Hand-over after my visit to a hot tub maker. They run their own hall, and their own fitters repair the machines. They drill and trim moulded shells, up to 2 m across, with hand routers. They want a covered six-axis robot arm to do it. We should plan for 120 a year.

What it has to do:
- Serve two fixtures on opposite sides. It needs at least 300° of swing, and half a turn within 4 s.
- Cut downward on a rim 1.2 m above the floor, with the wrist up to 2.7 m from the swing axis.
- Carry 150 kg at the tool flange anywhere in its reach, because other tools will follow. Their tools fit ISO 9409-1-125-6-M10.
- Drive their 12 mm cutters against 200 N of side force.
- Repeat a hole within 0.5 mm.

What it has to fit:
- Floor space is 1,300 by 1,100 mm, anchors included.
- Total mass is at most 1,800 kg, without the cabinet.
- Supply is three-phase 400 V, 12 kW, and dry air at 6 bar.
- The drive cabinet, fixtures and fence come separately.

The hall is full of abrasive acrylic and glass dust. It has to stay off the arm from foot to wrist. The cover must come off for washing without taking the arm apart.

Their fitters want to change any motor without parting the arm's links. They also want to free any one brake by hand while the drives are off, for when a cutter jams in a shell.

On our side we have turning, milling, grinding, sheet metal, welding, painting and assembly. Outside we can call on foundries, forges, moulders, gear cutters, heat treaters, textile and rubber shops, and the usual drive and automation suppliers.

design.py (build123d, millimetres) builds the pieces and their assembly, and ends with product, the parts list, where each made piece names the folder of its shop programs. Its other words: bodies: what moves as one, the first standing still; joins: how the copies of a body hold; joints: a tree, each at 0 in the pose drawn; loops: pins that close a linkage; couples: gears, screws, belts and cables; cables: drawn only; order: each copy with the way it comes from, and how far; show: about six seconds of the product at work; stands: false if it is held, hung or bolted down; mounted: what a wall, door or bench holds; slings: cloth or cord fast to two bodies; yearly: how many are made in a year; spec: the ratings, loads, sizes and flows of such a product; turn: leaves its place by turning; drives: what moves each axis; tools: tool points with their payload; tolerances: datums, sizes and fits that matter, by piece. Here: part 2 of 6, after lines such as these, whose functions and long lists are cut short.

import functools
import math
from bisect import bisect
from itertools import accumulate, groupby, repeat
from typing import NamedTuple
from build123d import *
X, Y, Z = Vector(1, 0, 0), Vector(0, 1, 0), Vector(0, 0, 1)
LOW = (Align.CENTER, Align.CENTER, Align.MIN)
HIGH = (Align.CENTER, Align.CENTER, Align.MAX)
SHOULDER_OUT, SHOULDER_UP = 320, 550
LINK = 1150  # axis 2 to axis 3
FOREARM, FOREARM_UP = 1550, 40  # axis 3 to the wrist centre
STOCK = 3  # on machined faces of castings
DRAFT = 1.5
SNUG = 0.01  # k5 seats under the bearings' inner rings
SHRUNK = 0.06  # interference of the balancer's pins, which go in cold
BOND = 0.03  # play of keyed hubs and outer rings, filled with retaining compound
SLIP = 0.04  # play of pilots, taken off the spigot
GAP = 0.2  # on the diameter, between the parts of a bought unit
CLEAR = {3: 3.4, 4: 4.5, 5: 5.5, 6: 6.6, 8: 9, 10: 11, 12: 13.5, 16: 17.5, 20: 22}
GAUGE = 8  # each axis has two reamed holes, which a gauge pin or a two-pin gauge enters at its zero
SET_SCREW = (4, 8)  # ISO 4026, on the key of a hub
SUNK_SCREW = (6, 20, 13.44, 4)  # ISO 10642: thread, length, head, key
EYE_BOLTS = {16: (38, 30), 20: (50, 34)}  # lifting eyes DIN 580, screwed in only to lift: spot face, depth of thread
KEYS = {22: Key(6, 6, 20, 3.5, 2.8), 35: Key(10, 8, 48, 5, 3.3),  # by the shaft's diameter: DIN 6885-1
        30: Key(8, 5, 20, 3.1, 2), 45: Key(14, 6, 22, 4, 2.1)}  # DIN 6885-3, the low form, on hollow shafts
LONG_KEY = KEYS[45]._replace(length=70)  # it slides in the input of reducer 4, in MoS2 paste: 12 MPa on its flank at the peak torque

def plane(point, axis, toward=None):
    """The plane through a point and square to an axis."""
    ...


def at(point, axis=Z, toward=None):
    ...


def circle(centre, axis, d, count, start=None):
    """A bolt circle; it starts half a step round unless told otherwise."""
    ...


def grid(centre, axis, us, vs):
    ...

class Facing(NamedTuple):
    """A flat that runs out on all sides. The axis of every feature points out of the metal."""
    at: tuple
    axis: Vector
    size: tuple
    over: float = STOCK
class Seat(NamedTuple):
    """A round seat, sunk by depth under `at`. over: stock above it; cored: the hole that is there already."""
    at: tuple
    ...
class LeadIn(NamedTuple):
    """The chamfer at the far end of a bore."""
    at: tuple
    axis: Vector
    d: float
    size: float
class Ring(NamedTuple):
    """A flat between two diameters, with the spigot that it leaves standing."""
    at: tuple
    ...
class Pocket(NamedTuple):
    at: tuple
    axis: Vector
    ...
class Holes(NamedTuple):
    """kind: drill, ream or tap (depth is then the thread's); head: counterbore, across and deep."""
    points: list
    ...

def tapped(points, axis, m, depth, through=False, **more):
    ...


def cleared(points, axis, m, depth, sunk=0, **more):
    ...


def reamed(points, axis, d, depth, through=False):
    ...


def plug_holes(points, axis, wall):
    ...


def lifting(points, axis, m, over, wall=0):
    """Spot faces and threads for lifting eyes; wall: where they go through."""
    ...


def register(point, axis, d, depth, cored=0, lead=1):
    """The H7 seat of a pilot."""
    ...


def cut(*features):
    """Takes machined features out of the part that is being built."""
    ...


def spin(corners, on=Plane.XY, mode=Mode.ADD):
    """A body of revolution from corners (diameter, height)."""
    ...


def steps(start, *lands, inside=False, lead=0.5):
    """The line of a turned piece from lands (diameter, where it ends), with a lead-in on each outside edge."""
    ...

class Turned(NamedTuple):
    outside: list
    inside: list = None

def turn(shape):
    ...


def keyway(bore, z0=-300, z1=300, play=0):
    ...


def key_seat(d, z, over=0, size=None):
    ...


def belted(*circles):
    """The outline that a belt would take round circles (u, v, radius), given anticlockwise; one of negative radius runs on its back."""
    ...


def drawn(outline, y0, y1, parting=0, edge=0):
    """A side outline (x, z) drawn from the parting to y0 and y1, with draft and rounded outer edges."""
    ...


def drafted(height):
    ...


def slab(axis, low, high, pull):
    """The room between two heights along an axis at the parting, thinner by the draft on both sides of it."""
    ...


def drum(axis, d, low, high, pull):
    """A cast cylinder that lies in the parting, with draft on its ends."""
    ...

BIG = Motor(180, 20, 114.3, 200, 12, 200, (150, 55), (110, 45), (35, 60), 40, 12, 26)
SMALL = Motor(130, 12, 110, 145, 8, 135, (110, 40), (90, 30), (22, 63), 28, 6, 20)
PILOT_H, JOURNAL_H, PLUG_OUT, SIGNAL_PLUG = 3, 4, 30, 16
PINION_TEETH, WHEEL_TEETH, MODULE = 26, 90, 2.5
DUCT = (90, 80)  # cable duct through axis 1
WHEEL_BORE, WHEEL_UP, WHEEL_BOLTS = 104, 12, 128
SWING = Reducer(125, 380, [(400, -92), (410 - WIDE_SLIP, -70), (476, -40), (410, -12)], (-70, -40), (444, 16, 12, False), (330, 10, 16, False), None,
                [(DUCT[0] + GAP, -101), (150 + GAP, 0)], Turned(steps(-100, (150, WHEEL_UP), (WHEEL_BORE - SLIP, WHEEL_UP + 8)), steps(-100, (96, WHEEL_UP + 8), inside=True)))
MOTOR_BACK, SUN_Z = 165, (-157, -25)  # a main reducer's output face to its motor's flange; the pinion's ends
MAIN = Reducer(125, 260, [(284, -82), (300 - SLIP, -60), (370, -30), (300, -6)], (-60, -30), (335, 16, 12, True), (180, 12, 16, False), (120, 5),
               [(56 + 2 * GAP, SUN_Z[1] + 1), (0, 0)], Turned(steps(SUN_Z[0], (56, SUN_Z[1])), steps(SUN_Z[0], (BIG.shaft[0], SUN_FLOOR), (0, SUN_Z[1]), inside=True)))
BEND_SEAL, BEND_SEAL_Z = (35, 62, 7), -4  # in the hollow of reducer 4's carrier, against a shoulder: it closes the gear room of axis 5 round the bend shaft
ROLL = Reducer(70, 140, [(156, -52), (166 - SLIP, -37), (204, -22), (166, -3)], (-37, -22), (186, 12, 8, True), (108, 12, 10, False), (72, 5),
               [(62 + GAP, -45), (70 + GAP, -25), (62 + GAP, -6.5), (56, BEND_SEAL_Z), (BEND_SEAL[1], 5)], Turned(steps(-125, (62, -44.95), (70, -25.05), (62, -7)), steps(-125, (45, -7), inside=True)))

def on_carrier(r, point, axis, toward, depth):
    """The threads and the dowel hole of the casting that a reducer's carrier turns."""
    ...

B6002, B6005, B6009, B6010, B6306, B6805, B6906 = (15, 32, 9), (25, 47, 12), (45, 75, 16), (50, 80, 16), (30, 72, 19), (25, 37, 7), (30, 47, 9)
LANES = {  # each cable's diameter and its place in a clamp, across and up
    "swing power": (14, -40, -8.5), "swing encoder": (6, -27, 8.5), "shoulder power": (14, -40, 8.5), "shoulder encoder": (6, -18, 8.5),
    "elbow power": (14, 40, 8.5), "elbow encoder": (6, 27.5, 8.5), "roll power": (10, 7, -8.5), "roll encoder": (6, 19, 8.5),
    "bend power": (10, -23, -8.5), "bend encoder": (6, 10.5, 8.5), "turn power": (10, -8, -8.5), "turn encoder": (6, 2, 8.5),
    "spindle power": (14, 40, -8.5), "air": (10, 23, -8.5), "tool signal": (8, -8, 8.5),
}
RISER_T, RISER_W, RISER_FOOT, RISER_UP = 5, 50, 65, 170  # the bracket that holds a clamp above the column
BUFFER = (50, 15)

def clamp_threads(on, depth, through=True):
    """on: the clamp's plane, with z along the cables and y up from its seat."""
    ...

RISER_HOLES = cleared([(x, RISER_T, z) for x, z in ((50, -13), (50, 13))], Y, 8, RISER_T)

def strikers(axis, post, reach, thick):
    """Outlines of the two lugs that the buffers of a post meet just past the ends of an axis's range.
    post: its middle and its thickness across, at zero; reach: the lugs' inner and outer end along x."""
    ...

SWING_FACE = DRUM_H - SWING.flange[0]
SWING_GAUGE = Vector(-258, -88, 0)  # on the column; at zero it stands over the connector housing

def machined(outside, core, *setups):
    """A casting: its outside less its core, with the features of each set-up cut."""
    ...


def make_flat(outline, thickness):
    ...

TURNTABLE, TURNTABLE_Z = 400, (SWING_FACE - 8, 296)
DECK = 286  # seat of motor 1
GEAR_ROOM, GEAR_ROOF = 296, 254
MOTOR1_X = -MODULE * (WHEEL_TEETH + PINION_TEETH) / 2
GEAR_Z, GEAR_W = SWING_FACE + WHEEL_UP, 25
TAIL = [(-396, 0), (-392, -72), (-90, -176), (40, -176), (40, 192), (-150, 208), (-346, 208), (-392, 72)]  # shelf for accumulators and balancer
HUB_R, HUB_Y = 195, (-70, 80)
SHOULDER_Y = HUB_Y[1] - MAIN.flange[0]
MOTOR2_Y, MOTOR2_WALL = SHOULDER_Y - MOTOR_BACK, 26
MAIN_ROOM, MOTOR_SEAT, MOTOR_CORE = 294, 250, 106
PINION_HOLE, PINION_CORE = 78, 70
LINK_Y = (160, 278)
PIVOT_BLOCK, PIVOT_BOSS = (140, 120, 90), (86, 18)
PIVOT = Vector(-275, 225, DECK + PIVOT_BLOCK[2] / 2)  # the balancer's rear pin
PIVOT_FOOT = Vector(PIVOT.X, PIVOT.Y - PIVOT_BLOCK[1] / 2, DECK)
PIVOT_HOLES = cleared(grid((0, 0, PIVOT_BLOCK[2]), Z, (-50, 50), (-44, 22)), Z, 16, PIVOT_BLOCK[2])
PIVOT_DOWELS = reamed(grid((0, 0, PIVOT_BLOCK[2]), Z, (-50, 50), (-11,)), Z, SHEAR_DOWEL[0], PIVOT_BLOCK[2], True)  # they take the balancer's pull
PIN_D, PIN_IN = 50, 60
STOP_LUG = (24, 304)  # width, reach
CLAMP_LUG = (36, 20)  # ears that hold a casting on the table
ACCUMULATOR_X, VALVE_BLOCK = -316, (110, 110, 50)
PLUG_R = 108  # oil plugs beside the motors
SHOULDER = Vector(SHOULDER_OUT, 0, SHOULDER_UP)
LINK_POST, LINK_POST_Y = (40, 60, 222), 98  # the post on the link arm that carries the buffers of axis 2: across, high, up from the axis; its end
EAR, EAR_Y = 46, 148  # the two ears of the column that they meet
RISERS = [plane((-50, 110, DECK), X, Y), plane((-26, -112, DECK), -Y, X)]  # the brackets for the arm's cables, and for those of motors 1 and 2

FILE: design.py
def motor_seat(point, axis, wall):
    return [Seat(point, axis, MOTOR_SEAT, 0, STOCK, MOTOR_CORE), LeadIn(point, axis, BIG.pilot, 0.5), tapped(circle(point, axis, BIG.bolts, 4), axis, BIG.m, wall, True)]


def motor_bore(point, axis, wall):
    """A main motor's register is bored through from the reducer's side, in line with the reducer's own."""
    return register(point - axis * wall, -axis, BIG.pilot, wall + STOCK + 0.5, MOTOR_CORE, 0.5)


def oil_plugs(point, axis, wall):
    return plug_holes(grid(point, axis, (0,), (-PLUG_R, PLUG_R)), axis, wall)


def case_screws(point, axis, wall):
    return cleared(circle(point, axis, MAIN.case_ring[0], 16), axis, 12, wall)


def lug_holes(*points):
    return cleared([(x, CLAMP_LUG[1] / 2, z) for x, z in points], Y, 6, CLAMP_LUG[1])


def lugs(holes):
    with BuildSketch() as ears:
        with Locations(*[(x, z) for x, _, z in holes.points]):
            Circle(CLAMP_LUG[0] / 2)
    return [drawn(ear, -CLAMP_LUG[1] / 2, CLAMP_LUG[1] / 2) for ear in ears.sketch.faces()]


MOTOR1 = Vector(MOTOR1_X, 0, DECK)
FILLER, BREATHER = Vector(10, 100, DECK), Vector(10, 134, DECK)
MOTOR2 = SHOULDER + Y * MOTOR2_Y
DECK_STOCK = TURNTABLE_Z[1] - DECK
COLUMN_CLAMPING = [lug_holes((-374, 245), (-330, 245), (150, 662), (250, 742), (464, 694), (464, 406)),
                   cleared([(x, y, TURNTABLE_Z[1]) for x, y in ((-320, -82), (-226, -112), (-368, 92), (-176, 180), (-140, 192), (-170, -136))], Z, 6, TURNTABLE_Z[1] - GEAR_ROOF)]
COLUMN_UNDER = [
    Seat((0, 0, TURNTABLE_Z[0]), -Z, SWING.carrier, SWING_FACE - TURNTABLE_Z[0], 6, GEAR_ROOM, lead=1),
    Seat((0, 0, GEAR_ROOF), -Z, DUCT[0], 28, cored=DUCT[1] + 2, lead=1),
    *on_carrier(SWING, (0, 0, SWING_FACE), -Z, X, 36),
]
COLUMN_TOP = [
    Seat(MOTOR1, Z, MOTOR_SEAT, 0, DECK_STOCK, PINION_CORE), register(MOTOR1, Z, BIG.pilot, PILOT_H + 1, PINION_CORE, 0.5),
    Seat(MOTOR1, Z, PINION_HOLE, DECK - GEAR_ROOF + 2, cored=PINION_CORE),
    tapped(circle(MOTOR1, Z, BIG.bolts, 4), Z, BIG.m, DECK - GEAR_ROOF, True),  # two end in the gear room: the screws go in with thread sealant
    Seat((0, 0, DECK), Z, DUCT[0], 0, DECK_STOCK, DUCT[1] + 2),
    Pocket((ACCUMULATOR_X - 8, 0, DECK), Z, (146, 124), 12, 0, DECK_STOCK), tapped(grid((ACCUMULATOR_X, 0, DECK), Z, (-45, 45), (-45, 45)), Z, 8, 18),
    Pocket(PIVOT_FOOT, Z, (PIVOT_BLOCK[0] + 26, PIVOT_BLOCK[1] + 12), 12, 0, DECK_STOCK), tapped([p + PIVOT_FOOT - Z * PIVOT_BLOCK[2] for p in PIVOT_HOLES.points], Z, 16, 29, True),
    PIVOT_DOWELS._replace(points=[p + PIVOT_FOOT - Z * PIVOT_BLOCK[2] for p in PIVOT_DOWELS.points], depth=28),
    *[Pocket(on.origin + on.x_dir * (RISER_FOOT - RISER_T) / 2, Z, (82, 82), 12, 0, DECK_STOCK) for on in RISERS],
    tapped([on.from_local_coords((x, 0, z)) for on in RISERS for x, _, z in RISER_HOLES.points], Z, 8, 17),
    Seat(SWING_GAUGE + Z * DECK, Z, 26, 0, DECK_STOCK), reamed([SWING_GAUGE + Z * DECK], Z, GAUGE, DECK - GEAR_ROOF, True),
    *[Seat(p, Z, 30, 0, DECK_STOCK) for p in (FILLER, BREATHER)], plug_holes([FILLER, BREATHER], Z, DECK - GEAR_ROOF),
    *lifting(grid((-116, 0, DECK), Z, (0,), (-145, 145)), Z, 16, DECK_STOCK),
]
CROWN, CROWN_FLAT = SHOULDER + Vector(0, -48, HUB_R - 4), (84, 24, 43)  # the third eye; the flat under it, milled from the far face: long, high, deep
COLUMN_CROWN = tapped([CROWN], Z, 16, EYE_BOLTS[16][1])  # the column's weight lies between this and the two eyes on the deck, alone or with the base under it
COLUMN_NEAR = [Seat(SHOULDER + Y * HUB_Y[1], Y, 2 * HUB_R - 6, 0, STOCK, MAIN_ROOM), register(SHOULDER + Y * HUB_Y[1], Y, 300, 24, MAIN_ROOM - 2), motor_bore(MOTOR2, -Y, MOTOR2_WALL)]
COLUMN_GAUGE = reamed([SHOULDER + Vector(0, HUB_Y[1] - 20, HUB_R)], Z, GAUGE, 11)
COLUMN_FAR = [Seat(SHOULDER + Y * HUB_Y[0], -Y, 2 * HUB_R - 30, 0, STOCK, MAIN_ROOM - 6), *motor_seat(MOTOR2, -Y, MOTOR2_WALL),
              Pocket((CROWN.X, HUB_Y[0], CROWN.Z + CROWN_FLAT[1] / 2), -Y, CROWN_FLAT[:2], CROWN_FLAT[1] / 2, CROWN_FLAT[2], STOCK),
              oil_plugs(MOTOR2, -Y, MOTOR2_WALL), case_screws(SHOULDER + Y * HUB_Y[0], -Y, HUB_Y[1] - HUB_Y[0])]


def cup(point, axis, d, depth):
    """A cast pocket with its draft and a rounded floor."""
    with BuildPart() as room:
        with BuildSketch(plane(point, axis)):
            Circle(d / 2)
        extrude(amount=-depth, taper=2)
        fillet(room.edges().filter_by(GeomType.CIRCLE).sort_by(Axis((0, 0, 0), axis))[0], 2.5)
    return room.part


def column_outside():
    """Parted at y = 0. The tower under the shoulder is an I-beam."""
    tower = belted((SHOULDER_OUT, SHOULDER_UP, HUB_R), (92, 280, 22), (172, 280, 22))
    far, near = HUB_Y[0] - STOCK, HUB_Y[1] + STOCK
    with BuildPart() as tail:
        with BuildSketch():
            Polygon(*TAIL, align=None)
        extrude(amount=TURNTABLE_Z[1], dir=Z)
        add(slab(Z, GEAR_ROOF, TURNTABLE_Z[1], Y), mode=Mode.INTERSECT)
    with BuildSketch() as lug:
        with Locations((-STOP_LUG[1], TURNTABLE_Z[0] + 2)):
            Rectangle(90, 70, align=Align.MIN)
    with BuildSketch() as rib:
        with Locations((86, 350)):
            RectangleRounded(28, 150, 8)
    with BuildPart() as ribs:
        add(drawn(rib.sketch, -170, 170))
        with BuildSketch(Plane.YZ):
            Polygon((-170, 240), (170, 240), (170, 288), (60, 410), (-60, 410), (-170, 288), align=None)
        extrude(amount=200, mode=Mode.INTERSECT)
    with BuildSketch() as bay:
        Polygon((102, 302), (206, 302), (325, 365), (142, 500), align=None)
        with Locations((SHOULDER_OUT, SHOULDER_UP)):
            Circle(HUB_R - 4, mode=Mode.SUBTRACT)
        fillet(bay.vertices(), 7)
    upright, end = Pos(SHOULDER_OUT, SHOULDER_UP) * Rot(0, 0, 90), LINK_POST[2] + LINK_POST[1] / 2
    ears = [drawn(upright * ear, *wide) for start, wide in ((HUB_R - 25, (-30, HUB_Y[1] - 5)), (HUB_R - 5, (0, EAR_Y))) for ear in strikers("shoulder", (0, LINK_POST[0]), (start, end + 3 * (wide[0] < 0)), EAR + 6 * (wide[0] < 0))]
    with BuildPart() as column:
        add(ears)
        add([drum(Z, TURNTABLE, *TURNTABLE_Z, Y), tail.part, ribs.part, drawn(lug.sketch, -STOP_LUG[0] / 2, STOP_LUG[0] / 2), drawn(tower, far, near), *lugs(COLUMN_CLAMPING[0])])
        for y in (far, near):
            extrude(Plane.XZ.offset(-y) * bay.sketch, abs(y) - 13, dir=Y * math.copysign(1, -y), taper=DRAFT, mode=Mode.SUBTRACT)
        add(cup(SHOULDER + Y * near, Y, MAIN_ROOM + 2, near - MOTOR2_Y - MOTOR2_WALL), mode=Mode.SUBTRACT)
        add(cup(SHOULDER + Y * far, -Y, MAIN_ROOM - 4, MOTOR2_Y - far - STOCK), mode=Mode.SUBTRACT)
    return column.part


def column_core():
    with BuildPart() as core:
        spin([(0, 150), (GEAR_ROOM, 150), (GEAR_ROOM, GEAR_ROOF), (DUCT[1] + 2, GEAR_ROOF), (DUCT[1] + 2, 330), (0, 330)])
        spin([(0, 150), (PINION_HOLE, 150), (PINION_HOLE, GEAR_ROOF), (PINION_CORE, GEAR_ROOF), (PINION_CORE, 330), (0, 330)], plane((MOTOR1_X, 0, 0), Z))
        spin([(0, -60), (MOTOR_CORE, -60), (MOTOR_CORE, 30), (0, 30)], plane(SHOULDER, Y))
    return core.part


def make_column():
    return machined(column_outside(), column_core(), COLUMN_CLAMPING, COLUMN_UNDER, COLUMN_TOP, COLUMN_NEAR, COLUMN_FAR, [COLUMN_CROWN, COLUMN_GAUGE])


PIVOT_SEAT = Seat((0, PIVOT_BLOCK[1] / 2, PIVOT_BLOCK[2] / 2), Y, PIN_D, PIN_IN, lead=1)
PIVOT_FACE = Ring(Vector(PIVOT_SEAT.at) - Y * PIVOT_BOSS[1], Y, PIVOT_BOSS[0], 168, PIVOT_BOSS[1] + 1)  # set back round the boss, clear of the barrel


def make_pivot_block():
    with BuildPart() as block:
        Box(*PIVOT_BLOCK, align=LOW)
        cut(PIVOT_FACE, PIVOT_HOLES, PIVOT_DOWELS, PIVOT_SEAT)
    return block.part


BACKLASH = 0.12
WHEEL_HOLES = cleared(circle((0, 0, GEAR_W), Z, WHEEL_BOLTS, 6), Z, 8, GEAR_W, 9)
WHEEL = Turned(steps(0, (MODULE * (WHEEL_TEETH + 2), GEAR_W)), steps(0, (WHEEL_BORE, GEAR_W), inside=True))
PINION_FACE, PINION_Z, PINION_RECESS = 28, GEAR_Z - 2, (45, 15)  # the recess takes the end screw and its washer
PINION_L = DECK - JOURNAL_H - PINION_Z
PINION_WASHER = (13.5, 44, 4)  # ISO 7094
PINION = Turned(steps(0, (MODULE * (PINION_TEETH + 2), PINION_FACE), (54, PINION_L)), steps(0, PINION_RECESS, (BIG.shaft[0], PINION_L), inside=True))
DUCT_Z = (SWING_FACE - SWING.length, GEAR_ROOF + COLUMN_UNDER[1].depth)
DUCT_SHAPE = Turned(steps(0, (DUCT[0] - SLIP, DUCT_Z[1] - DUCT_Z[0]), lead=1), steps(0, (DUCT[1], DUCT_Z[1] - DUCT_Z[0]), inside=True, lead=1))
DUCT_SEAL, DUCT_GROOVE = (85, 3), (85.4, 10, 14)  # keeps the grease in reducer 1, squeezed by a fifth; its groove: floor, from, to
DUCT_BUSH = (DUCT[1] - 4, DUCT[1] + SLIP, DUCT[0] - 2, 14)


def make_bush(bore, outside, flange, length):
    """A plastic bush with a rounded mouth, which keeps the cables off the end of a tube."""
    with BuildPart() as bush:
        spin([(bore, -length), (outside - 0.4, -length), (outside, 1 - length), (outside, 0), (flange, 0), (flange, 4), (bore, 4)])
        fillet(bush.edges().filter_by(GeomType.CIRCLE).group_by(Axis.Z)[-1].sort_by(SortBy.RADIUS)[0], min(0.4 * (flange - bore), 3.5))
    return bush.part


def flank(module, teeth, radius, backlash=BACKLASH):
    """Half the angle that an involute tooth takes at a radius."""
    pitch = module * teeth / 2
    involute = lambda r: math.tan(a := math.acos(min(pitch * math.cos(math.radians(20)) / r, 1))) - a
    return (math.pi * module / 2 - backlash) / 2 / pitch + involute(pitch) - involute(radius)


def make_gear(blank, teeth, width):
    pitch = MODULE * teeth / 2
    root, tip = pitch - 1.25 * MODULE, pitch + MODULE + 0.3
    low = max(root, pitch * math.cos(math.radians(20)))
    side = lambda r, way: Vector(r, 0).rotate(Axis.Z, way * math.degrees(math.pi / teeth - flank(MODULE, teeth, r)))
    with BuildSketch() as gap:
        with BuildLine():
            for way in (1, -1):
                ThreePointArc(*[side(r, way) for r in (low, pitch, tip)])
            Line(side(tip, 1), side(tip, -1))
            Polyline(side(low, 1), *[side(low, way) * (root / low) for way in (1, -1) if root < low], side(low, -1))
        make_face()
    with BuildPart() as gear:
        turn(blank)
        with BuildSketch():
            with PolarLocations(0, teeth, 180 / teeth):
                add(gap.sketch)
        extrude(amount=width, dir=Z, mode=Mode.SUBTRACT)
        cut(WHEEL_HOLES) if blank is WHEEL else keyway(BIG.shaft[0])
    return gear.part


def make_turned(shape, *features):
    with BuildPart() as piece:
        turn(shape)
        cut(*features)
    return piece.part


def make_swing_wheel():
    return make_gear(WHEEL, WHEEL_TEETH, GEAR_W)


def make_swing_pinion():
    return make_gear(PINION, PINION_TEETH, PINION_FACE)


def make_cable_duct():
    floor, z0, z1 = DUCT_GROOVE
    with BuildPart() as duct:
        turn(DUCT_SHAPE)
        spin([(floor, z0), (DUCT[0], z0), (DUCT[0], z1), (floor, z1)], mode=Mode.SUBTRACT)
    return duct.part


# ---------------------------------------------------------------- link arm: z from axis 2 to axis 3
LINK_HUB, LINK_WALL = 170, 14
LINK_MID = sum(LINK_Y) / 2
ELBOW_Y = 110  # output face of reducer 3
MOTOR3, MOTOR3_WALL = Vector(0, ELBOW_Y + MOTOR_BACK, LINK), 25
WAIST = (-150, 50, 640)  # rear edge, front edge, height: it bows back, clear of the forearm
CRANK = 160  # the balancer's pin points at the rear one while the link is upright
CRANK_PIN = (PIVOT - SHOULDER - Y * PIVOT.Y).normalized() * CRANK + Y * PIVOT.Y
CORE_HOLES, CORE_HOLE = [(-44, 320), (-50, 540), (-42, 860)], 80
LINK_CLAMPS = [plane((-50, LINK_Y[0], z), Z, -X) for z in (420, 640)]
LINK_CUP, LINK_FLOOR, CRANK_BOSS, CRANK_BACK = 216, 190, 100, 153
HUB_STEP = [(-260, 60), (-150, 45), (0, 30), (260, 20), (260, -260), (-260, -260)]  # the hub is lower here, so that the balancer pulls close to the reducer's bearings
HOUSING_POST, HOUSING_POST_Y = (205, 80, 30), 157  # the post on the arm housing that carries the buffers of axis 3: x, z, thickness; its end
LINK_EAR, LINK_EAR_Y = (90, 232, 56), LINK_MID + 10  # the two ears that they meet: from, to, thickness; their back
GAUGE_EAR = 18
LINK_BORE_Y = ELBOW_Y - MAIN.flange[0]
LINK_EYE, LINK_PAD = (-15, 928), (48, 16)  # from an eye on either face it hangs upright, with reducer 2 level; the pads inside that lengthen their threads
LINK_EYES = [lifting([(LINK_EYE[0], y - way * STOCK, LINK_EYE[1])], Y * way, 16, STOCK, LINK_WALL + LINK_PAD[1] - STOCK) for y, way in zip(LINK_Y, (-1, 1))]

LINK_CLAMPING = [cleared([(x, y, z) for x, z in ((-110, 200), (60, 200), (-112, 500), (15, 500), (-110, 770), (20, 770), (-120, 935), (60, 935))], Y * way, 6, LINK_WALL) for y, way in zip(LINK_Y, (-1, 1))]
LINK_NEAR = [
    *motor_seat(MOTOR3, Y, MOTOR3_WALL), oil_plugs(MOTOR3, Y, MOTOR3_WALL), case_screws(MOTOR3, Y, MOTOR3.Y - LINK_BORE_Y),
    Seat(MOTOR3, Y, 2 * HUB_R - 34, 0, STOCK, MOTOR_SEAT), Seat(CRANK_PIN, Y, CRANK_BOSS + 2, 0, STOCK), Seat(CRANK_PIN, Y, PIN_D, PIN_IN, lead=1), *LINK_EYES[1],
]
LINK_FAR = [
    Seat((0, SHOULDER_Y, 0), -Y, 290, 0, STOCK, MAIN.spigot[0] - 10), register((0, SHOULDER_Y, 0), -Y, MAIN.spigot[0], 6, MAIN.spigot[0] - 10),
    *on_carrier(MAIN, (0, SHOULDER_Y, 0), -Y, X, 36),
    Seat((0, LINK_BORE_Y, LINK), -Y, 376, 0, LINK_BORE_Y - LINK_Y[0], MAIN_ROOM), register((0, LINK_BORE_Y, LINK), -Y, 300, 24, MAIN_ROOM), motor_bore(MOTOR3, Y, MOTOR3_WALL),
    *[clamp_threads(on, LINK_WALL) for on in LINK_CLAMPS],
    Seat((0, LINK_POST_Y, LINK_POST[2]), -Y, 74, 0, 2 * STOCK), reamed([(HOUSING_POST[0], LINK_Y[0], LINK + HOUSING_POST[1])], -Y, GAUGE, LINK_EAR_Y - LINK_Y[0], True),
    *LINK_EYES[0],
]
LINK_BUFFERS = tapped([(LINK_POST[0] / 2, LINK_POST_Y + BUFFER[0] / 2 + 2, LINK_POST[2])], X, 10, LINK_POST[0], True)
LINK_GAUGE = reamed([(0, LINK_POST_Y + 12, LINK_POST[2] + LINK_POST[1] / 2)], Z, GAUGE, 11)


def link_outline(inset=0):
    rim = lambda r, z, angle: Vector(r - inset, 0).rotate(Axis.Z, angle) + Vector(0, z)
    with BuildSketch() as outline:
        with BuildLine():
            foot = ThreePointArc(rim(LINK_HUB, 0, 178), rim(LINK_HUB, 0, 270), rim(LINK_HUB, 0, 20))
            head = ThreePointArc(rim(HUB_R, LINK, -28), rim(HUB_R, LINK, 90), rim(HUB_R, LINK, 188))
            ThreePointArc(foot @ 1, (WAIST[1] - inset, WAIST[2]), head @ 0)
            ThreePointArc(head @ 1, (WAIST[0] + inset, WAIST[2]), foot @ 0)
        make_face()
    return outline.sketch


def link_outside():
    with BuildSketch() as boss:
        with Locations((CRANK_PIN.X, CRANK_PIN.Z)):
            Circle(CRANK_BOSS / 2)
    with BuildSketch() as post:
        with Locations((0, LINK_POST[2])):
            RectangleRounded(*[size + 2 * drafted(LINK_MID - LINK_BUFFERS.points[0][1] - BUFFER[0] / 2) for size in LINK_POST[:2]], 6)
    with BuildSketch() as gauge_ear:
        with Locations((HOUSING_POST[0] - 25, LINK + HOUSING_POST[1])):
            SlotCenterToCenter(50, 2 * GAUGE_EAR)
    with BuildSketch(Plane.XZ.offset(-PIVOT.Y - STOCK)) as step:
        Polygon(*HUB_STEP[::-1], align=None)
    ears = [Pos(0, LINK) * ear for ear in strikers("elbow", HOUSING_POST[1:], LINK_EAR[:2], LINK_EAR[2])]
    with BuildPart() as link:
        add(drawn(link_outline(), *LINK_Y, LINK_MID, edge=14))
        extrude(step.sketch, 60, dir=Y, taper=-20, mode=Mode.SUBTRACT)
        add([drawn(boss.sketch, CRANK_BACK, PIVOT.Y + STOCK, LINK_MID), drawn(post.sketch, LINK_POST_Y - STOCK, LINK_MID, LINK_MID), drawn(gauge_ear.sketch, LINK_Y[0], LINK_EAR_Y, LINK_MID)])
        add([drawn(ear, ELBOW_Y + 6, LINK_EAR_Y, LINK_MID) for ear in ears])
        spin([(0, 100), (384, 100), (378, LINK_Y[0]), (0, LINK_Y[0])], plane((0, 0, LINK), Y), Mode.SUBTRACT)
        spin([(0, LINK_MID), (288, LINK_MID), (280, SHOULDER_Y - STOCK), (0, SHOULDER_Y - STOCK)], plane((0, 0, 0), Y))
    return link.part


def link_core():
    with BuildSketch() as room:
        add(link_outline(LINK_WALL))
        with Locations((0, 0)):
            Circle(LINK_HUB - 25, mode=Mode.SUBTRACT)
            SlotOverall(2 * LINK_POST[2] + LINK_POST[1], 20, rotation=90, mode=Mode.SUBTRACT)  # a rib under the post
        with Locations((0, LINK)):
            Circle(HUB_R - 4, mode=Mode.SUBTRACT)
        with Locations((0, 570)):
            Rectangle(500, 900, mode=Mode.INTERSECT)
    with BuildPart() as core:
        extrude(Plane.XZ.offset(-LINK_MID) * room.sketch, (LINK_Y[1] - LINK_Y[0]) / 2 - LINK_WALL, both=True)
        with BuildSketch(*[Plane.XZ.offset(-y) for y in (LINK_Y[0] + LINK_WALL, LINK_Y[1] - LINK_WALL)]):
            with Locations((LINK_EYE[0], LINK_EYE[1] + LINK_PAD[0] / 2)):
                SlotCenterToCenter(LINK_PAD[0], LINK_PAD[0], rotation=90)
        extrude(amount=LINK_PAD[1], both=True, mode=Mode.SUBTRACT)
        with Locations(*[at((x, LINK_MID, z), Y) for x, z in CORE_HOLES]):
            Cylinder(CORE_HOLE / 2, LINK_Y[1] - LINK_Y[0] + 80)
        spin([(0, SHOULDER_Y - 40), (MAIN.spigot[0] - 10, SHOULDER_Y - 40), (MAIN.spigot[0] - 10, LINK_FLOOR), (LINK_CUP, LINK_FLOOR), (LINK_CUP, LINK_Y[1] + 40), (0, LINK_Y[1] + 40)], plane((0, 0, 0), Y))
        wall = MOTOR3.Y - MOTOR3_WALL
        spin([(0, LINK_Y[0] - 40), (MAIN_ROOM, LINK_Y[0] - 40), (MAIN_ROOM, wall), (MOTOR_CORE, wall), (MOTOR_CORE, LINK_Y[1] + 40), (0, LINK_Y[1] + 40)], plane((0, 0, LINK), Y))
    return core.part


def make_link_arm():
    return machined(link_outside(), link_core(), LINK_CLAMPING, LINK_FAR, LINK_NEAR, [LINK_BUFFERS, LINK_GAUGE])


# ---------------------------------------------------------------- balancer
EYE_W, EYE_D, EYE_PLAY = 30, 92, 0.06  # the eyes hold maintenance-free spherical plain bearings GE 50
EYE_RING, EYE_BALL = (56, 35), (66, 20)  # their inner ring, across and wide; its sphere is a rib in a groove of the eye
PIN_COLLAR, PIN_CAP = (60, 4), 16  # the inner ring sits on a k5 seat, and the cap clamps it against the pin's own collar
RING_END = PIN_COLLAR[1] + EYE_RING[1]
PIN_END = RING_END - 1
BALANCER_Y = PIVOT.Y + RING_END - EYE_RING[1] / 2
PIN = Turned(steps(1 - PIN_IN, (PIN_D + SHRUNK, 0), PIN_COLLAR, (PIN_D + SNUG, PIN_END), lead=1))  # 60 MPa of bending at the greatest pull
PIN_THREAD = tapped([(0, 0, PIN_END)], Z, 16, 32)
CAP_SHAPE = Turned(steps(0, (PIN_COLLAR[0], PIN_CAP)), steps(0, (CLEAR[16], PIN_CAP), inside=True))
# Two accumulators are precharged with nitrogen to 99 bar, and filled with 0.6 l of oil with the link upright, so that their bladders stay off the valves.
# They work at 111 bar with the link upright, 122 bar level and 130 bar at the end, or 138 bar after a fast stroke.
CYLINDER = (63, 28, 75)  # bore, rod, outside
BARREL_Z, GLAND, PISTON = (52, 422), 36, 28
ROD = 415  # from the eye's centre to the piston's rear
PORT = Vector(-CYLINDER[2] / 2 - 14, 0, BARREL_Z[1] - GLAND - 12)
BARREL_VENT = Holes([(CYLINDER[2] / 2, 0, BARREL_Z[0] + 4)], X, 4, 8, through=True)  # the room behind the piston breathes and drains downward, through a sintered filter
ACCUMULATOR = (150, 260)
BOTTLES = [Vector(x, y, VALVE_BLOCK[2]) for x, y in ((0, 0), (16, -156))]  # where they stand on the valve block
VALVE_ARM, PASSAGE_Z = (70, 36), 30  # the arm that carries the second one over the shelf's edge: wide, thick; the passage that joins them
VALVE_PORT = Vector(0, 88, 60)  # an elbow that looks up


def make_balancer_pin():
    return make_turned(PIN, PIN_THREAD)


def make_pin_cap():
    return make_turned(CAP_SHAPE)


def make_eye_ring():
    (d, wide), (ball, crown) = EYE_RING, EYE_BALL
    with BuildPart() as ring_:
        turn(Turned(steps(0, (d, (wide - crown) / 2), (ball, (wide + crown) / 2), (d, wide), lead=0.3), steps(0, (PIN_D, wide), inside=True)))
    return ring_.part


def eye(z):
    with Locations(at((0, 0, z), Y)):
        Cylinder(EYE_D / 2, EYE_W)
        Cylinder((EYE_RING[0] + EYE_PLAY) / 2, EYE_W, mode=Mode.SUBTRACT)
        Cylinder((EYE_BALL[0] + EYE_PLAY) / 2, EYE_BALL[1] + GAP, mode=Mode.SUBTRACT)


def make_barrel():
    bore, rod, outside = CYLINDER
    z0, z1 = BARREL_Z
    with BuildPart() as barrel:
        spin([(0, z0 - 8), (outside - 16, z0 - 8), (outside, z0), (outside, z1), (rod + 0.1, z1), (rod + 0.1, z1 - GLAND), (bore, z1 - GLAND), (bore, z0 + 4), (0, z0 + 4)])
        eye(0)
        with Locations(at(PORT, -X)):
            Cylinder(11, 17, align=HIGH)
            Cylinder(4, 24, align=HIGH, mode=Mode.SUBTRACT)
        cut(BARREL_VENT)
    return barrel.part


def make_piston_rod():
    bore, rod, _ = CYLINDER
    with BuildPart() as piston:
        spin([(0, -ROD), (bore - 0.1, -ROD), (bore - 0.1, PISTON - ROD), (rod, PISTON - ROD), (rod, -35), (0, -35)])
        eye(0)
    return piston.part


VALVE_HOLES = cleared(grid((0, 0, VALVE_BLOCK[2]), Z, (-45, 45), (-45, 45)), Z, 8, VALVE_BLOCK[2], 19)


def make_valve_block():
    """With the gauge at the end of its arm, and an elbow for the hose."""
    (wide, thick), span = VALVE_ARM, BOTTLES[1] - BOTTLES[0]
    with BuildPart() as block:
        Box(*VALVE_BLOCK, align=LOW)
        with Locations(at(BOTTLES[0], Z, span)):
            Box(span.length + wide / 2, wide, thick, align=(Align.MIN, Align.CENTER, Align.MAX))
        with Locations(at(Z * PASSAGE_Z + span + span.normalized() * wide / 2, span)):
            Cylinder(7, 10, align=LOW)
            with Locations((0, 0, 10)):
                Cylinder(20, 22, align=LOW)
            Cylinder(5, span.length + wide / 2, align=HIGH, mode=Mode.SUBTRACT)
        for d, mode in ((22, Mode.ADD), (8, Mode.SUBTRACT)):
            with Locations(at((0, VALVE_PORT.Y + d / 2 + 1, PASSAGE_Z), Y)):
                Cylinder(d / 2 + 1, VALVE_PORT.Y + d / 2, align=HIGH, mode=mode)
            with Locations(VALVE_PORT):
                Cylinder(d / 2, VALVE_PORT.Z - PASSAGE_Z, align=HIGH, mode=mode)
        cut(VALVE_HOLES, *[Seat(p, Z, 27, 24) for p in BOTTLES])
    return block.part


def make_accumulator():
    d, h = ACCUMULATOR
    with BuildPart() as bottle:
        with BuildSketch(Plane.XZ):
            with Locations((0, 10 + (h - 10) / 2)):
                SlotOverall(h - 10, d, rotation=90)
                SlotOverall(h - 24, d - 14, rotation=90, mode=Mode.SUBTRACT)
            Rectangle(d, 2 * h + 2, align=(Align.MIN, Align.CENTER), mode=Mode.INTERSECT)
        revolve(axis=Axis.Z)
        spin([(0, -16), (27, -16), (27, 0), (46, 0), (46, 18), (0, 18)])
        Cylinder(6, 60, mode=Mode.SUBTRACT)
    return bottle.part


# ---------------------------------------------------------------- wrist drives
BELT_PITCH, BELT_W, BELT_T, GROOVE = 8, 20, 3, 5.2  # HTD 8M
FEW, MANY = 22, 30  # teeth of the pulleys
PULLEY = (2, 4, 26)  # boss, flange, teeth end here
PULLEYS = {"motor_pulley": (FEW, 22), "turn_pulley": (MANY, 22), "bend_pulley": (MANY, 30), "hollow_pulley": (MANY, 45)}  # teeth, bore
GROOVE_DEEP, PULLEY_SCREW = 3.4, 10
END_WASHER, SPACER = (6.6, 32, 4), (22.2, 34)  # on a solid shaft a countersunk end screw draws the pulley against a steel spacer
THIN_SPACER = 2  # on the shoulders of the relay's shaft and of the turn shaft, which are too narrow for aluminium

def pulley_d(teeth):
    return round(teeth * BELT_PITCH / math.pi - 1.37, 1)


def pulley_blank(name):
    teeth, bore = PULLEYS[name]
    return Turned(steps(0, (bore + 8, PULLEY[0]), (pulley_d(teeth) + 7, PULLEY[1]), (pulley_d(teeth), PULLEY[2])), steps(0, (bore, PULLEY[2]), inside=True))


def set_screw_hole(bore, outside, z):
    return tapped([(outside / 2, 0, z)], X, SET_SCREW[0], (outside - bore) / 2 - KEYS[bore].hub, True)


def pulley_holes(name):
    """On a hollow shaft a set screw holds the pulley, in the floor of a tooth gap."""
    teeth, bore = PULLEYS[name]
    return [set_screw_hole(bore, pulley_d(teeth) - GROOVE_DEEP, PULLEY_SCREW)] * (bore > SMALL.shaft[0])


def tooth_gaps(teeth, z0, z1):
    with BuildSketch(Plane.XY.offset(z0)) as gaps:
        with PolarLocations(pulley_d(teeth) / 2 - GROOVE_DEEP, teeth):
            SlotOverall(12, GROOVE, align=(Align.MIN, Align.CENTER))
    extrude(gaps.sketch, z1 - z0, mode=Mode.SUBTRACT)


def make_pulley(name):
    teeth, bore = PULLEYS[name]
    with BuildPart() as pulley:
        turn(pulley_blank(name))
        tooth_gaps(teeth, PULLEY[1], PULLEY[2] + 1)
        keyway(bore)
        cut(*pulley_holes(name))
    return pulley.part


def make_spacer(length):
    with BuildPart() as spacer:
        turn(Turned(steps(0, (SPACER[1], length), lead=0.3), [(SPACER[0], 0), (SPACER[0], length)]))
        keyway(SMALL.shaft[0], play=0.4)  # it only clears the key
    return spacer.part


def make_end_washer():
    (bore, outside, thick), head = END_WASHER, SUNK_SCREW[2]
    return make_turned(Turned(steps(0, (outside, thick), lead=0.3), [(bore, 0), (bore, thick - (head - bore) / 2), (head, thick)]))


IDLER_AT, IDLER_THROW, IDLER_H = (150, 53), 7, 35  # toothed, inside the belt; turning its hub changes the belt's path by 3 either way
IDLER_HUB = Turned(steps(0, (40, 8), (34, IDLER_H - 1.5), (40, IDLER_H), lead=0.3))
IDLER_ROLLER = Turned(steps(8.1, (pulley_d(FEW) + 7, 10), (pulley_d(FEW), 32), (pulley_d(FEW) + 7, IDLER_H - 1.6), lead=0.3), [(34 + GAP, 8.1), (34 + GAP, IDLER_H - 1.6)])
IDLER_HOLE = cleared([(IDLER_THROW, 0, IDLER_H)], Z, 10, IDLER_H, 11)
BELTS = {"Short": 400, "Bend": 1208, "Turn": 800}


def make_idler_roller():
    with BuildPart() as roller:
        turn(IDLER_ROLLER)
        tooth_gaps(FEW, 10, 32)
    return roller.part


def make_belt(span, idler=None):
    with BuildPart() as belt:
        for out, mode in ((BELT_T, Mode.ADD), (0, Mode.SUBTRACT)):
            third = [(*idler, pulley_d(FEW) / 2 + out)] if idler else []
            extrude(belted((0, 0, pulley_d(MANY) / 2 + out), (span, 0, pulley_d(FEW) / 2 + out), *third), BELT_W, dir=Z, mode=mode)
    return belt.part


MITRE_TEETH, MITRE_FACE, MITRE_BACK = 25, 13, 55  # module as the spur gears; the cones' apex is the origin
MITRE_HUB, MITRE_SCREW = 50, 47


def make_mitre_gear(bore):
    cone = MODULE * MITRE_TEETH / math.sqrt(2)
    scale_ = 1 - MITRE_FACE / cone
    on_cone = lambda h, k=1: Vector(cone + h, 0, cone - h) * (k / math.sqrt(2))
    corners = [on_cone(h) + Y * (way * (cone + h) * flank(MODULE, MITRE_TEETH * math.sqrt(2), cone + h, 0.2)) for way in (1, -1) for h in (-4, -1.5, 0, 1.2, MODULE)[::way]]
    with BuildPart() as gear:
        body = [on_cone(-3.1, scale_), on_cone(-3.1)]
        spin([(bore, 25), (38, 25), *[(2 * p.X, p.Z) for p in body], (MITRE_HUB, body[1].Z + body[1].X - MITRE_HUB / 2), (MITRE_HUB, MITRE_BACK - 3), (bore + 10, MITRE_BACK - 1), (bore + 10, MITRE_BACK), (bore + 1, MITRE_BACK), (bore, MITRE_BACK - 0.5)])
        tooth = Solid.make_loft([Wire.make_polygon([p * k for p in corners]) for k in (scale_ + 0.01, 0.995)], ruled=True)
        with PolarLocations(0, MITRE_TEETH):
            add(tooth)
        keyway(bore)
        cut(set_screw_hole(bore, MITRE_HUB, MITRE_SCREW))
    return gear.part


# ---------------------------------------------------------------- arm housing and forearm: x along the forearm, from axis 3
HOUSING_X, HOUSING_W = (-125, 230), 105
HOUSING = [(-131, -140), (45, -152), (236, -72), (236, 152), (60, 208), (-131, 208)]
HOUSING_ROOM = (-72, 58)
WEB, WEB_BOSS = (-66, -46), (100, 5)  # the faced boss of the roll shaft's bearing, and the web's front; the boss: across, and how far the raw web lies behind its face
MOTOR_SPAN = 95.5
PLATE, PLATE_T, PLATE_R, PLATE_DOWEL = (200, 60), 15, 6, (8, 28)  # the bridge that carries the rear bearing of the bend shaft
REAR = Vector(HOUSING_X[0], 0, FOREARM_UP)
FRONT = Vector(HOUSING_X[1], 0, FOREARM_UP)
PLATE_POINTS, PLATE_PINS = ([REAR + Vector(0, 84, z) * side for side in (-1, 1)] for z in (12, -12))
REAR_SLIDE, REAR_SLIDE_Z, BELT_SET = (200, 125), 2, 4  # motors 4 and 5 stand on slotted plates, which shift so far either way to tension the short belts
REAR_SLOTS = [(y, z) for y in (-84, 84) for z in (-8, 50)]  # from the motor's axis, z outward
REAR_SLIDE_POINTS = [[REAR + Vector(0, y, side * (MOTOR_SPAN + z)) for y, z in REAR_SLOTS] for side in (-1, 1)]
SLIDE_GAP = MOTOR_SPAN + REAR_SLIDE_Z - (REAR_SLIDE[1] + PLATE[1]) / 2
BELT_WINDOW, BELT_COVER, LID_T = (42, 52), (56, 196), 2  # through the windows the belts are put on their pulleys, and plucked
BELT_COVER_AT = Vector(-92, -HOUSING_W, FOREARM_UP)
BELT_WINDOWS = [BELT_COVER_AT + Z * z for z in (-50, 50)]
BELT_COVER_POINTS = [(8, z) for z in (-88, 0, 88)]
COUPLING, COUPLING_AT = (50, 64, 26), Vector(-30, -HOUSING_W, 158)  # here motor 6's leads are parted, so that the short belts pass over them
FOREARM_BOLTS, FOREARM_PILOT = 180, 130
HOUSING_CLAMP = plane((25, -HOUSING_W, 0), Z, -X)
WRIST_REAR = 575  # wrist centre to the face that reducer 4 carries
FOREARM_L = FOREARM - WRIST_REAR + ROLL.flange[0] - HOUSING_X[1]
FOREARM_D, FOREARM_WALL, FOREARM_FLANGE, BELL = 140, 12, (208, 22), (206, 47)
POST_BOSS = 86
POST_X, POST_TOP = 690, 265  # the hose post, and where the cloth lies on it

HOUSING_CLAMPING = lug_holes((-60, 217), (30, 217), (-60, -155), (140, -121))
HOUSING_NEAR = [Seat((0, ELBOW_Y, 0), Y, 254, 0, STOCK), register((0, ELBOW_Y, 0), Y, MAIN.spigot[0], 6), *on_carrier(MAIN, (0, ELBOW_Y, 0), Y, Z, 36),
                reamed([(HOUSING_POST[0], HOUSING_POST_Y, HOUSING_POST[1])], Y, GAUGE, 10)]
HOUSING_REAR = [Facing(REAR, -X, (240, 380), 6), tapped(PLATE_POINTS, -X, 10, 21), Seat((WEB[0], 0, FOREARM_UP), -X, WEB_BOSS[0] + 6, 0, STOCK, 66),
                Seat((WEB[0], 0, FOREARM_UP), -X, B6009[1] + BOND, B6009[2], cored=66, lead=1), tapped(sum(REAR_SLIDE_POINTS, []), -X, 8, 19), reamed(PLATE_PINS, -X, PLATE_DOWEL[0], 14)]
HOUSING_FRONT = [Facing(FRONT, X, (330, 250), 6), register(FRONT, X, FOREARM_PILOT, 10, FOREARM_PILOT - 8), tapped(circle(FRONT, X, FOREARM_BOLTS, 8), X, 12, 28)]
HOUSING_TOP = lifting([(x, 78, 204) for x in (-50, 30)], Z, 16, 4)  # from these it hangs with reducer 3 level
HOUSING_FAR = [clamp_threads(HOUSING_CLAMP, 16, False), tapped([BELT_COVER_AT + Vector(x, 0, z) for x, z in BELT_COVER_POINTS], -Y, 5, 12), tapped(grid(COUPLING_AT, -Y, (0,), (-25, 25)), -Y, 5, 12)]
HOUSING_BUFFERS = tapped([(HOUSING_POST[0], HOUSING_POST_Y - BUFFER[0] / 2, HOUSING_POST[1] + HOUSING_POST[2] / 2)], Z, 10, HOUSING_POST[2], True)


def housing_outside():
    with BuildSketch() as side:
        Polygon(*HOUSING, align=None)
        fillet(side.vertices().filter_by_position(Axis.X, 0, 100), 150)
        fillet(side.vertices().filter_by_position(Axis.X, -200, -100) + side.vertices().filter_by_position(Axis.X, 200, 300), 12)
    with BuildSketch() as post:
        with Locations((HOUSING_POST[0] + 1, HOUSING_POST[1])):
            RectangleRounded(BUFFER[0] + 11, HOUSING_POST[2] + 2 * drafted(HOUSING_POST_Y - BUFFER[0]), 7)
    with BuildPart() as housing:
        add([drawn(side.sketch, -HOUSING_W, HOUSING_W, edge=8), drawn(post.sketch, 0, HOUSING_POST_Y), *lugs(HOUSING_CLAMPING)])
        spin([(0, 90), (250, 90), (248, ELBOW_Y + STOCK), (0, ELBOW_Y + STOCK)], plane((0, 0, 0), Y))
    return housing.part


def housing_core():
    y, wide = sum(HOUSING_ROOM) / 2, HOUSING_ROOM[1] - HOUSING_ROOM[0]
    with BuildPart() as core:
        with BuildSketch(plane((WEB[0] + WEB_BOSS[1], y, FOREARM_UP), -X)):
            RectangleRounded(wide, 286, 25)
        extrude(amount=110 + WEB_BOSS[1])
        with Locations(at((WEB[0] - STOCK, 0, FOREARM_UP), X)):
            Cylinder(WEB_BOSS[0] / 2, WEB_BOSS[1] + STOCK, align=LOW, mode=Mode.SUBTRACT)
        with BuildSketch(*[plane(p, -Y) for p in BELT_WINDOWS]):
            RectangleRounded(*BELT_WINDOW, 12)
        extrude(amount=40, both=True)
        with BuildSketch(Plane.XZ.offset(-HOUSING_ROOM[1])) as room:
            Polygon((WEB[1], -122), (40, -128), (190, -62), (190, 142), (58, 186), (WEB[1], 186), align=None)
            fillet(room.vertices(), 20)
        extrude(amount=wide + 12, dir=-Y)
        spin([(0, -100), (66, -100), (66, 150), (110, 150), (110, 190), (FOREARM_PILOT - 8, 205), (FOREARM_PILOT - 8, 280), (0, 280)], plane((0, 0, FOREARM_UP), X))
    return core.part


def make_arm_housing():
    return machined(housing_outside(), housing_core(), [HOUSING_CLAMPING], HOUSING_NEAR, HOUSING_REAR, HOUSING_FRONT, HOUSING_TOP, HOUSING_FAR, [HOUSING_BUFFERS])


GUIDE = (20, 1, 1260)  # tube that leads motor 6's cables through the shafts; they are drawn in with their crimped contacts, and the plug shells go on after
GUIDE_BUSH = (16.6, GUIDE[0] - 2 * GUIDE[1] + SLIP, GUIDE[0], 8)
GUIDE_LEADS = {"turn power": 3.3, "turn encoder": -5.3}  # where they lie across the tube
GROMMET = (24, 4, 14)  # shuts the tube's end in the wrist and grips the cables, so that they twist in the tube and not at their plugs: head across and thick, length in the tube
GUIDE_SLEEVE = (GUIDE[0] + BOND, 20.56, 11)  # the hard track of the stub seal, bonded on the tube
PLATE_BUSH, BUSH_OVERSIZE = (GUIDE[0] + 0.1, 23, 30, 1.5), 0.05  # the plain bearing of the tube's rear end: bore, seat, flange across and thick
REAR_MOTORS = [REAR + Vector(-PLATE_T, 0, way * MOTOR_SPAN) for way in (-1, 1)]  # axis 4, axis 5
WAVE_SPRING = (40, 46.5, 1.5)  # it preloads the floating outer ring of the bend shaft's rear bearing
PLATE_INSIDE = [Seat(REAR, X, B6906[1] + SNUG, B6906[2] + WAVE_SPRING[2], lead=0.5), reamed([REAR], X, PLATE_BUSH[1], PLATE_T, True),
                cleared(PLATE_POINTS, X, 10, PLATE_T), reamed(PLATE_PINS, X, PLATE_DOWEL[0], PLATE_T, True)]
REAR_SLIDE_HOLES = [register((0, 0, 0), -Z, SMALL.pilot, PLATE_T + 1, SMALL.pilot - 20, 0.5), tapped(circle((0, 0, 0), -Z, SMALL.bolts, 4), -Z, SMALL.m, PLATE_T, True),
                    *[Pocket((*p, 0), -Z, (CLEAR[8], CLEAR[8] + 2 * BELT_SET), CLEAR[8] / 2, PLATE_T + 1) for p in REAR_SLOTS]]
COUPLING_HOLES = cleared(grid((0, 0, COUPLING[2]), Z, (0,), (-25, 25)), Z, 5, COUPLING[2])


def rear_slide_outline():
    with BuildSketch() as outline:
        with Locations((0, REAR_SLIDE_Z)):
            RectangleRounded(*REAR_SLIDE, PLATE_R)
        Circle(REAR_SLIDE_HOLES[0].cored / 2, mode=Mode.SUBTRACT)
    return outline.sketch


def make_rear_slide():
    with BuildPart() as slide:
        extrude(rear_slide_outline(), PLATE_T)
        cut(*REAR_SLIDE_HOLES)
    return slide.part


def make_plate_bush():
    bore, seat, flange, thick = PLATE_BUSH
    start = B6906[2] + WAVE_SPRING[2] - PLATE_T
    return make_turned(Turned(steps(start, (seat + BUSH_OVERSIZE, 0), (flange, thick), lead=0.3), steps(start, (bore, thick), inside=True, lead=0.3)))


def make_foam_strip():
    with BuildPart() as strip:
        Box(PLATE[0] - 2 * PLATE_R, PLATE_T - 3, SLIDE_GAP + 2, align=LOW)
    return strip.part


def lid_outline(size, points):
    """A flat cover on liquid gasket."""
    with BuildSketch() as outline:
        RectangleRounded(*size, 12)
        with Locations(*points):
            Circle(CLEAR[5] / 2, mode=Mode.SUBTRACT)
    return outline.sketch


def make_belt_cover():
    return make_flat(lid_outline(BELT_COVER, BELT_COVER_POINTS), LID_T)


def make_coupling():
    with BuildPart() as coupling:
        Box(*COUPLING, align=LOW)
        fillet(coupling.edges().filter_by(Axis.Z), 6)
        cut(COUPLING_HOLES)
    return coupling.part


def make_motor_plate():
    with BuildPart() as plate:
        with BuildSketch(plane(REAR, -X)):
            RectangleRounded(*PLATE, PLATE_R)
        extrude(amount=PLATE_T)
        cut(*PLATE_INSIDE)
    return plate.part


# The forearm's own z runs from the arm housing to reducer 4, and its x is up.
POST_SEAT = Vector(POST_BOSS, 0, POST_X - HOUSING_X[1])
FOREARM_SPIGOT, FOREARM_NECKS, END_STOCK = 8, (152, 166), 5
FOREARM_REAR = [Facing((0, 0, -FOREARM_SPIGOT), -Z, (150, 150), END_STOCK), Ring((0, 0, 0), -Z, FOREARM_PILOT - SLIP, FOREARM_FLANGE[0], FOREARM_SPIGOT + 1, (FOREARM_SPIGOT, 1)),
                Ring((0, 0, FOREARM_FLANGE[1]), Z, FOREARM_NECKS[0] + 2, FOREARM_FLANGE[0], END_STOCK + 1), cleared(circle((0, 0, 0), -Z, FOREARM_BOLTS, 8), -Z, 12, FOREARM_FLANGE[1])]
FOREARM_FRONT = [Facing((0, 0, FOREARM_L), Z, (220, 220), END_STOCK), register((0, 0, FOREARM_L), Z, 166, 17, 160),
                 Ring((0, 0, FOREARM_L - BELL[1]), -Z, FOREARM_NECKS[1] + 2, BELL[0], END_STOCK + 1), cleared(circle((0, 0, FOREARM_L), Z, ROLL.case_ring[0], 12), Z, 8, BELL[1])]
FOREARM_GAUGE = reamed([(0, -BELL[0] / 2, FOREARM_L - BELL[1] / 2)], -Y, GAUGE, 8)
FOREARM_TOP = [Facing(POST_SEAT, X, (50, 50)), tapped([POST_SEAT], X, 12, 22)]


def forearm_outside():
    """Parted at x = 0."""
    (flange, thick), (bell, long), (rear, front) = FOREARM_FLANGE, BELL, FOREARM_NECKS
    with BuildPart() as forearm:
        spin([(0, thick), (rear, thick), (rear, thick + 8), (FOREARM_D, thick + 48), (FOREARM_D, FOREARM_L - long - 68), (front, FOREARM_L - long - 8), (front, FOREARM_L - long), (0, FOREARM_L - long)])
        add([drum(Z, FOREARM_PILOT + 2 * STOCK, -FOREARM_SPIGOT - END_STOCK, thick, X), drum(Z, flange, -END_STOCK, thick + END_STOCK, X), drum(Z, bell, FOREARM_L - long - END_STOCK, FOREARM_L + END_STOCK, X)])
        spin([(0, 50), (56, 50), (46, POST_BOSS + STOCK), (0, POST_BOSS + STOCK)], plane((0, 0, POST_SEAT.Z), X))
    return forearm.part


def forearm_core():
    d = FOREARM_D - 2 * FOREARM_WALL
    with BuildPart() as core:
        spin([(0, -70), (d - 6, -70), (d - 6, 20), (d, 60), (d, FOREARM_L - 100), (d + 24, FOREARM_L - 40), (160, FOREARM_L - 37), (160, FOREARM_L + 60), (0, FOREARM_L + 60)])
    return core.part


def make_forearm():
    return machined(forearm_outside(), forearm_core(), FOREARM_REAR, FOREARM_FRONT, FOREARM_TOP, [FOREARM_GAUGE])


POST_L = POST_TOP - FOREARM_UP - POST_BOSS
POST = Turned(steps(-19, (12, -3), (9.5, 0), (30, POST_L)))
POST_THREAD = tapped([(0, 0, POST_L)], Z, 12, 22)
TOMMY_HOLE = Holes([(15, 0, POST_L / 2)], X, 8, 30, through=True)
HOLDER = (95, 62, 76, 40)  # the hose holder: stem, bore, outside, length


def make_hose_post():
    return make_turned(POST, POST_THREAD, TOMMY_HOLE)


def make_hose_holder():
    stem, bore, outside, long = HOLDER
    with BuildPart() as holder:
        turn(Turned(steps(-18, (12, 0), (30, stem - bore / 2))))
        spin([(bore, -long / 2), (outside, -long / 2), (outside, long / 2), (bore, long / 2)], plane((0, 0, stem), X))
    return holder.part


# Shafts: z runs forward for axes 4 and 5, and away from the mitre gears' apex for the others.
ROLL_X = (-92, 930)  # its front end slides 80 deep in the input of reducer 4
CROSS_X = -495  # the mitre pair of axis 5, from the wrist centre
SHIM = (56, 72, 1)  # a pack on either side of the front mitre gear's bearing: leaves moved from one to the other set the backlash
STUB_SEAL, CARTRIDGE_SEAL, HOLLOW_SEAL = (GUIDE[0], 26, 4), (25, 42, 7), (25, 32, 4)  # lip seals that keep the fluid grease in the two mitre gear rooms
SEAL_RING = (30, BEND_SEAL[0], 13)  # hardened and ground: the track of the bend shaft's seal, and the shoulder of its front bearing
BEND_X = (HOUSING_X[0] - B6906[2], FOREARM + CROSS_X - 26)
ROLL_TUBE, BEND_TUBE, STUB_COLLAR, STUB_SPIGOT = (50, 4), (32, 3), 25, 20
STUB_SEATS = {"roll_stub": WEB[0] + B6009[2] - ROLL_X[0], "drive_stub": 85, "rear_stub": 39, "front_stub": MITRE_BACK + B6306[2] + SEAL_RING[2] - 26}
STUB_HUBS = {"roll_stub": PULLEY[2], "drive_stub": STUB_SEATS["drive_stub"], "rear_stub": STUB_SEATS["rear_stub"], "front_stub": MITRE_BACK - 26}
STUB_KEYS = {"roll_stub": key_seat(45, 13), "drive_stub": key_seat(45, 40, size=LONG_KEY), "rear_stub": key_seat(30, 26), "front_stub": key_seat(30, 17)}
ROLL_TUBE_L = ROLL_X[1] - ROLL_X[0] - STUB_SEATS["roll_stub"] - STUB_SEATS["drive_stub"] - 2 * STUB_COLLAR
BEND_TUBE_L = BEND_X[1] - BEND_X[0] - STUB_SEATS["rear_stub"] - STUB_SEATS["front_stub"] - 2 * STUB_COLLAR


def stub(name):
    """The end of a long shaft, welded into its tube between centres. The two long ones are bored from both ends, a little wider from the rear."""
    (tube, wall), d, bore = (ROLL_TUBE, 45, 34) if name in ("roll_stub", "drive_stub") else (BEND_TUBE, 30, 22)
    seat, end = STUB_SEATS[name], STUB_SEATS[name] + STUB_COLLAR + STUB_SPIGOT
    bearing_ = [(d + SNUG, seat)] * (STUB_HUBS[name] < seat)
    hollow = [(bore, seat), (bore + 0.4, end)] if name in ("drive_stub", "front_stub") else [(bore, end)]
    return Turned(steps(0, (d - BOND, STUB_HUBS[name]), *bearing_, (tube, end - STUB_SPIGOT), (tube - 2 * wall - 0.2, end), lead=0.3), steps(0, *[STUB_SEAL[1:]] * (name == "front_stub"), *hollow, inside=True, lead=0.3))


def make_pipe(d, wall, length):
    with BuildPart() as pipe:
        Cylinder(d / 2, length, align=LOW)
        Cylinder(d / 2 - wall, length, align=LOW, mode=Mode.SUBTRACT)
    return pipe.part


def make_roll_tube():
    return make_pipe(*ROLL_TUBE, ROLL_TUBE_L)


def make_stub(name):
    return make_turned(stub(name), STUB_KEYS[name])


def make_bend_tube():
    return make_pipe(*BEND_TUBE, BEND_TUBE_L)


def make_guide_tube():
    return make_pipe(*GUIDE)


def make_guide_grommet():
    """As it sits, squeezed."""
    head, thick, long = GROMMET
    with BuildPart() as grommet:
        turn(Turned(steps(-long, (GUIDE_BUSH[1], 0), (head, thick), lead=0.3)))
        cut(*[Holes([(x, 0, thick)], Z, LANES[name][0], long + thick, through=True) for name, x in GUIDE_LEADS.items()])
    return grommet.part


CARTRIDGE_Z, CARTRIDGE_D, CARTRIDGE_FLANGE, CARTRIDGE_BOLTS = (58, 110), 70, (100, 8), 85
CARTRIDGE = Turned(steps(CARTRIDGE_Z[0], (CARTRIDGE_D - SLIP, CARTRIDGE_Z[1] - CARTRIDGE_FLANGE[1]), (CARTRIDGE_FLANGE[0], CARTRIDGE_Z[1])),
                   steps(CARTRIDGE_Z[0], (B6005[1] + BOND, CARTRIDGE_Z[0] + B6005[2]), (CARTRIDGE_SEAL[1], CARTRIDGE_Z[1] - B6005[2]), (B6005[1] + BOND, CARTRIDGE_Z[1]), inside=True))
CARTRIDGE_HOLES = cleared(circle((0, 0, CARTRIDGE_Z[1]), Z, CARTRIDGE_BOLTS, 4), Z, 6, CARTRIDGE_FLANGE[1])
BELT5_Y, BELT6_Y = 140, 169  # where the pulleys' teeth begin
TEETH_W = PULLEY[2] - PULLEY[1]
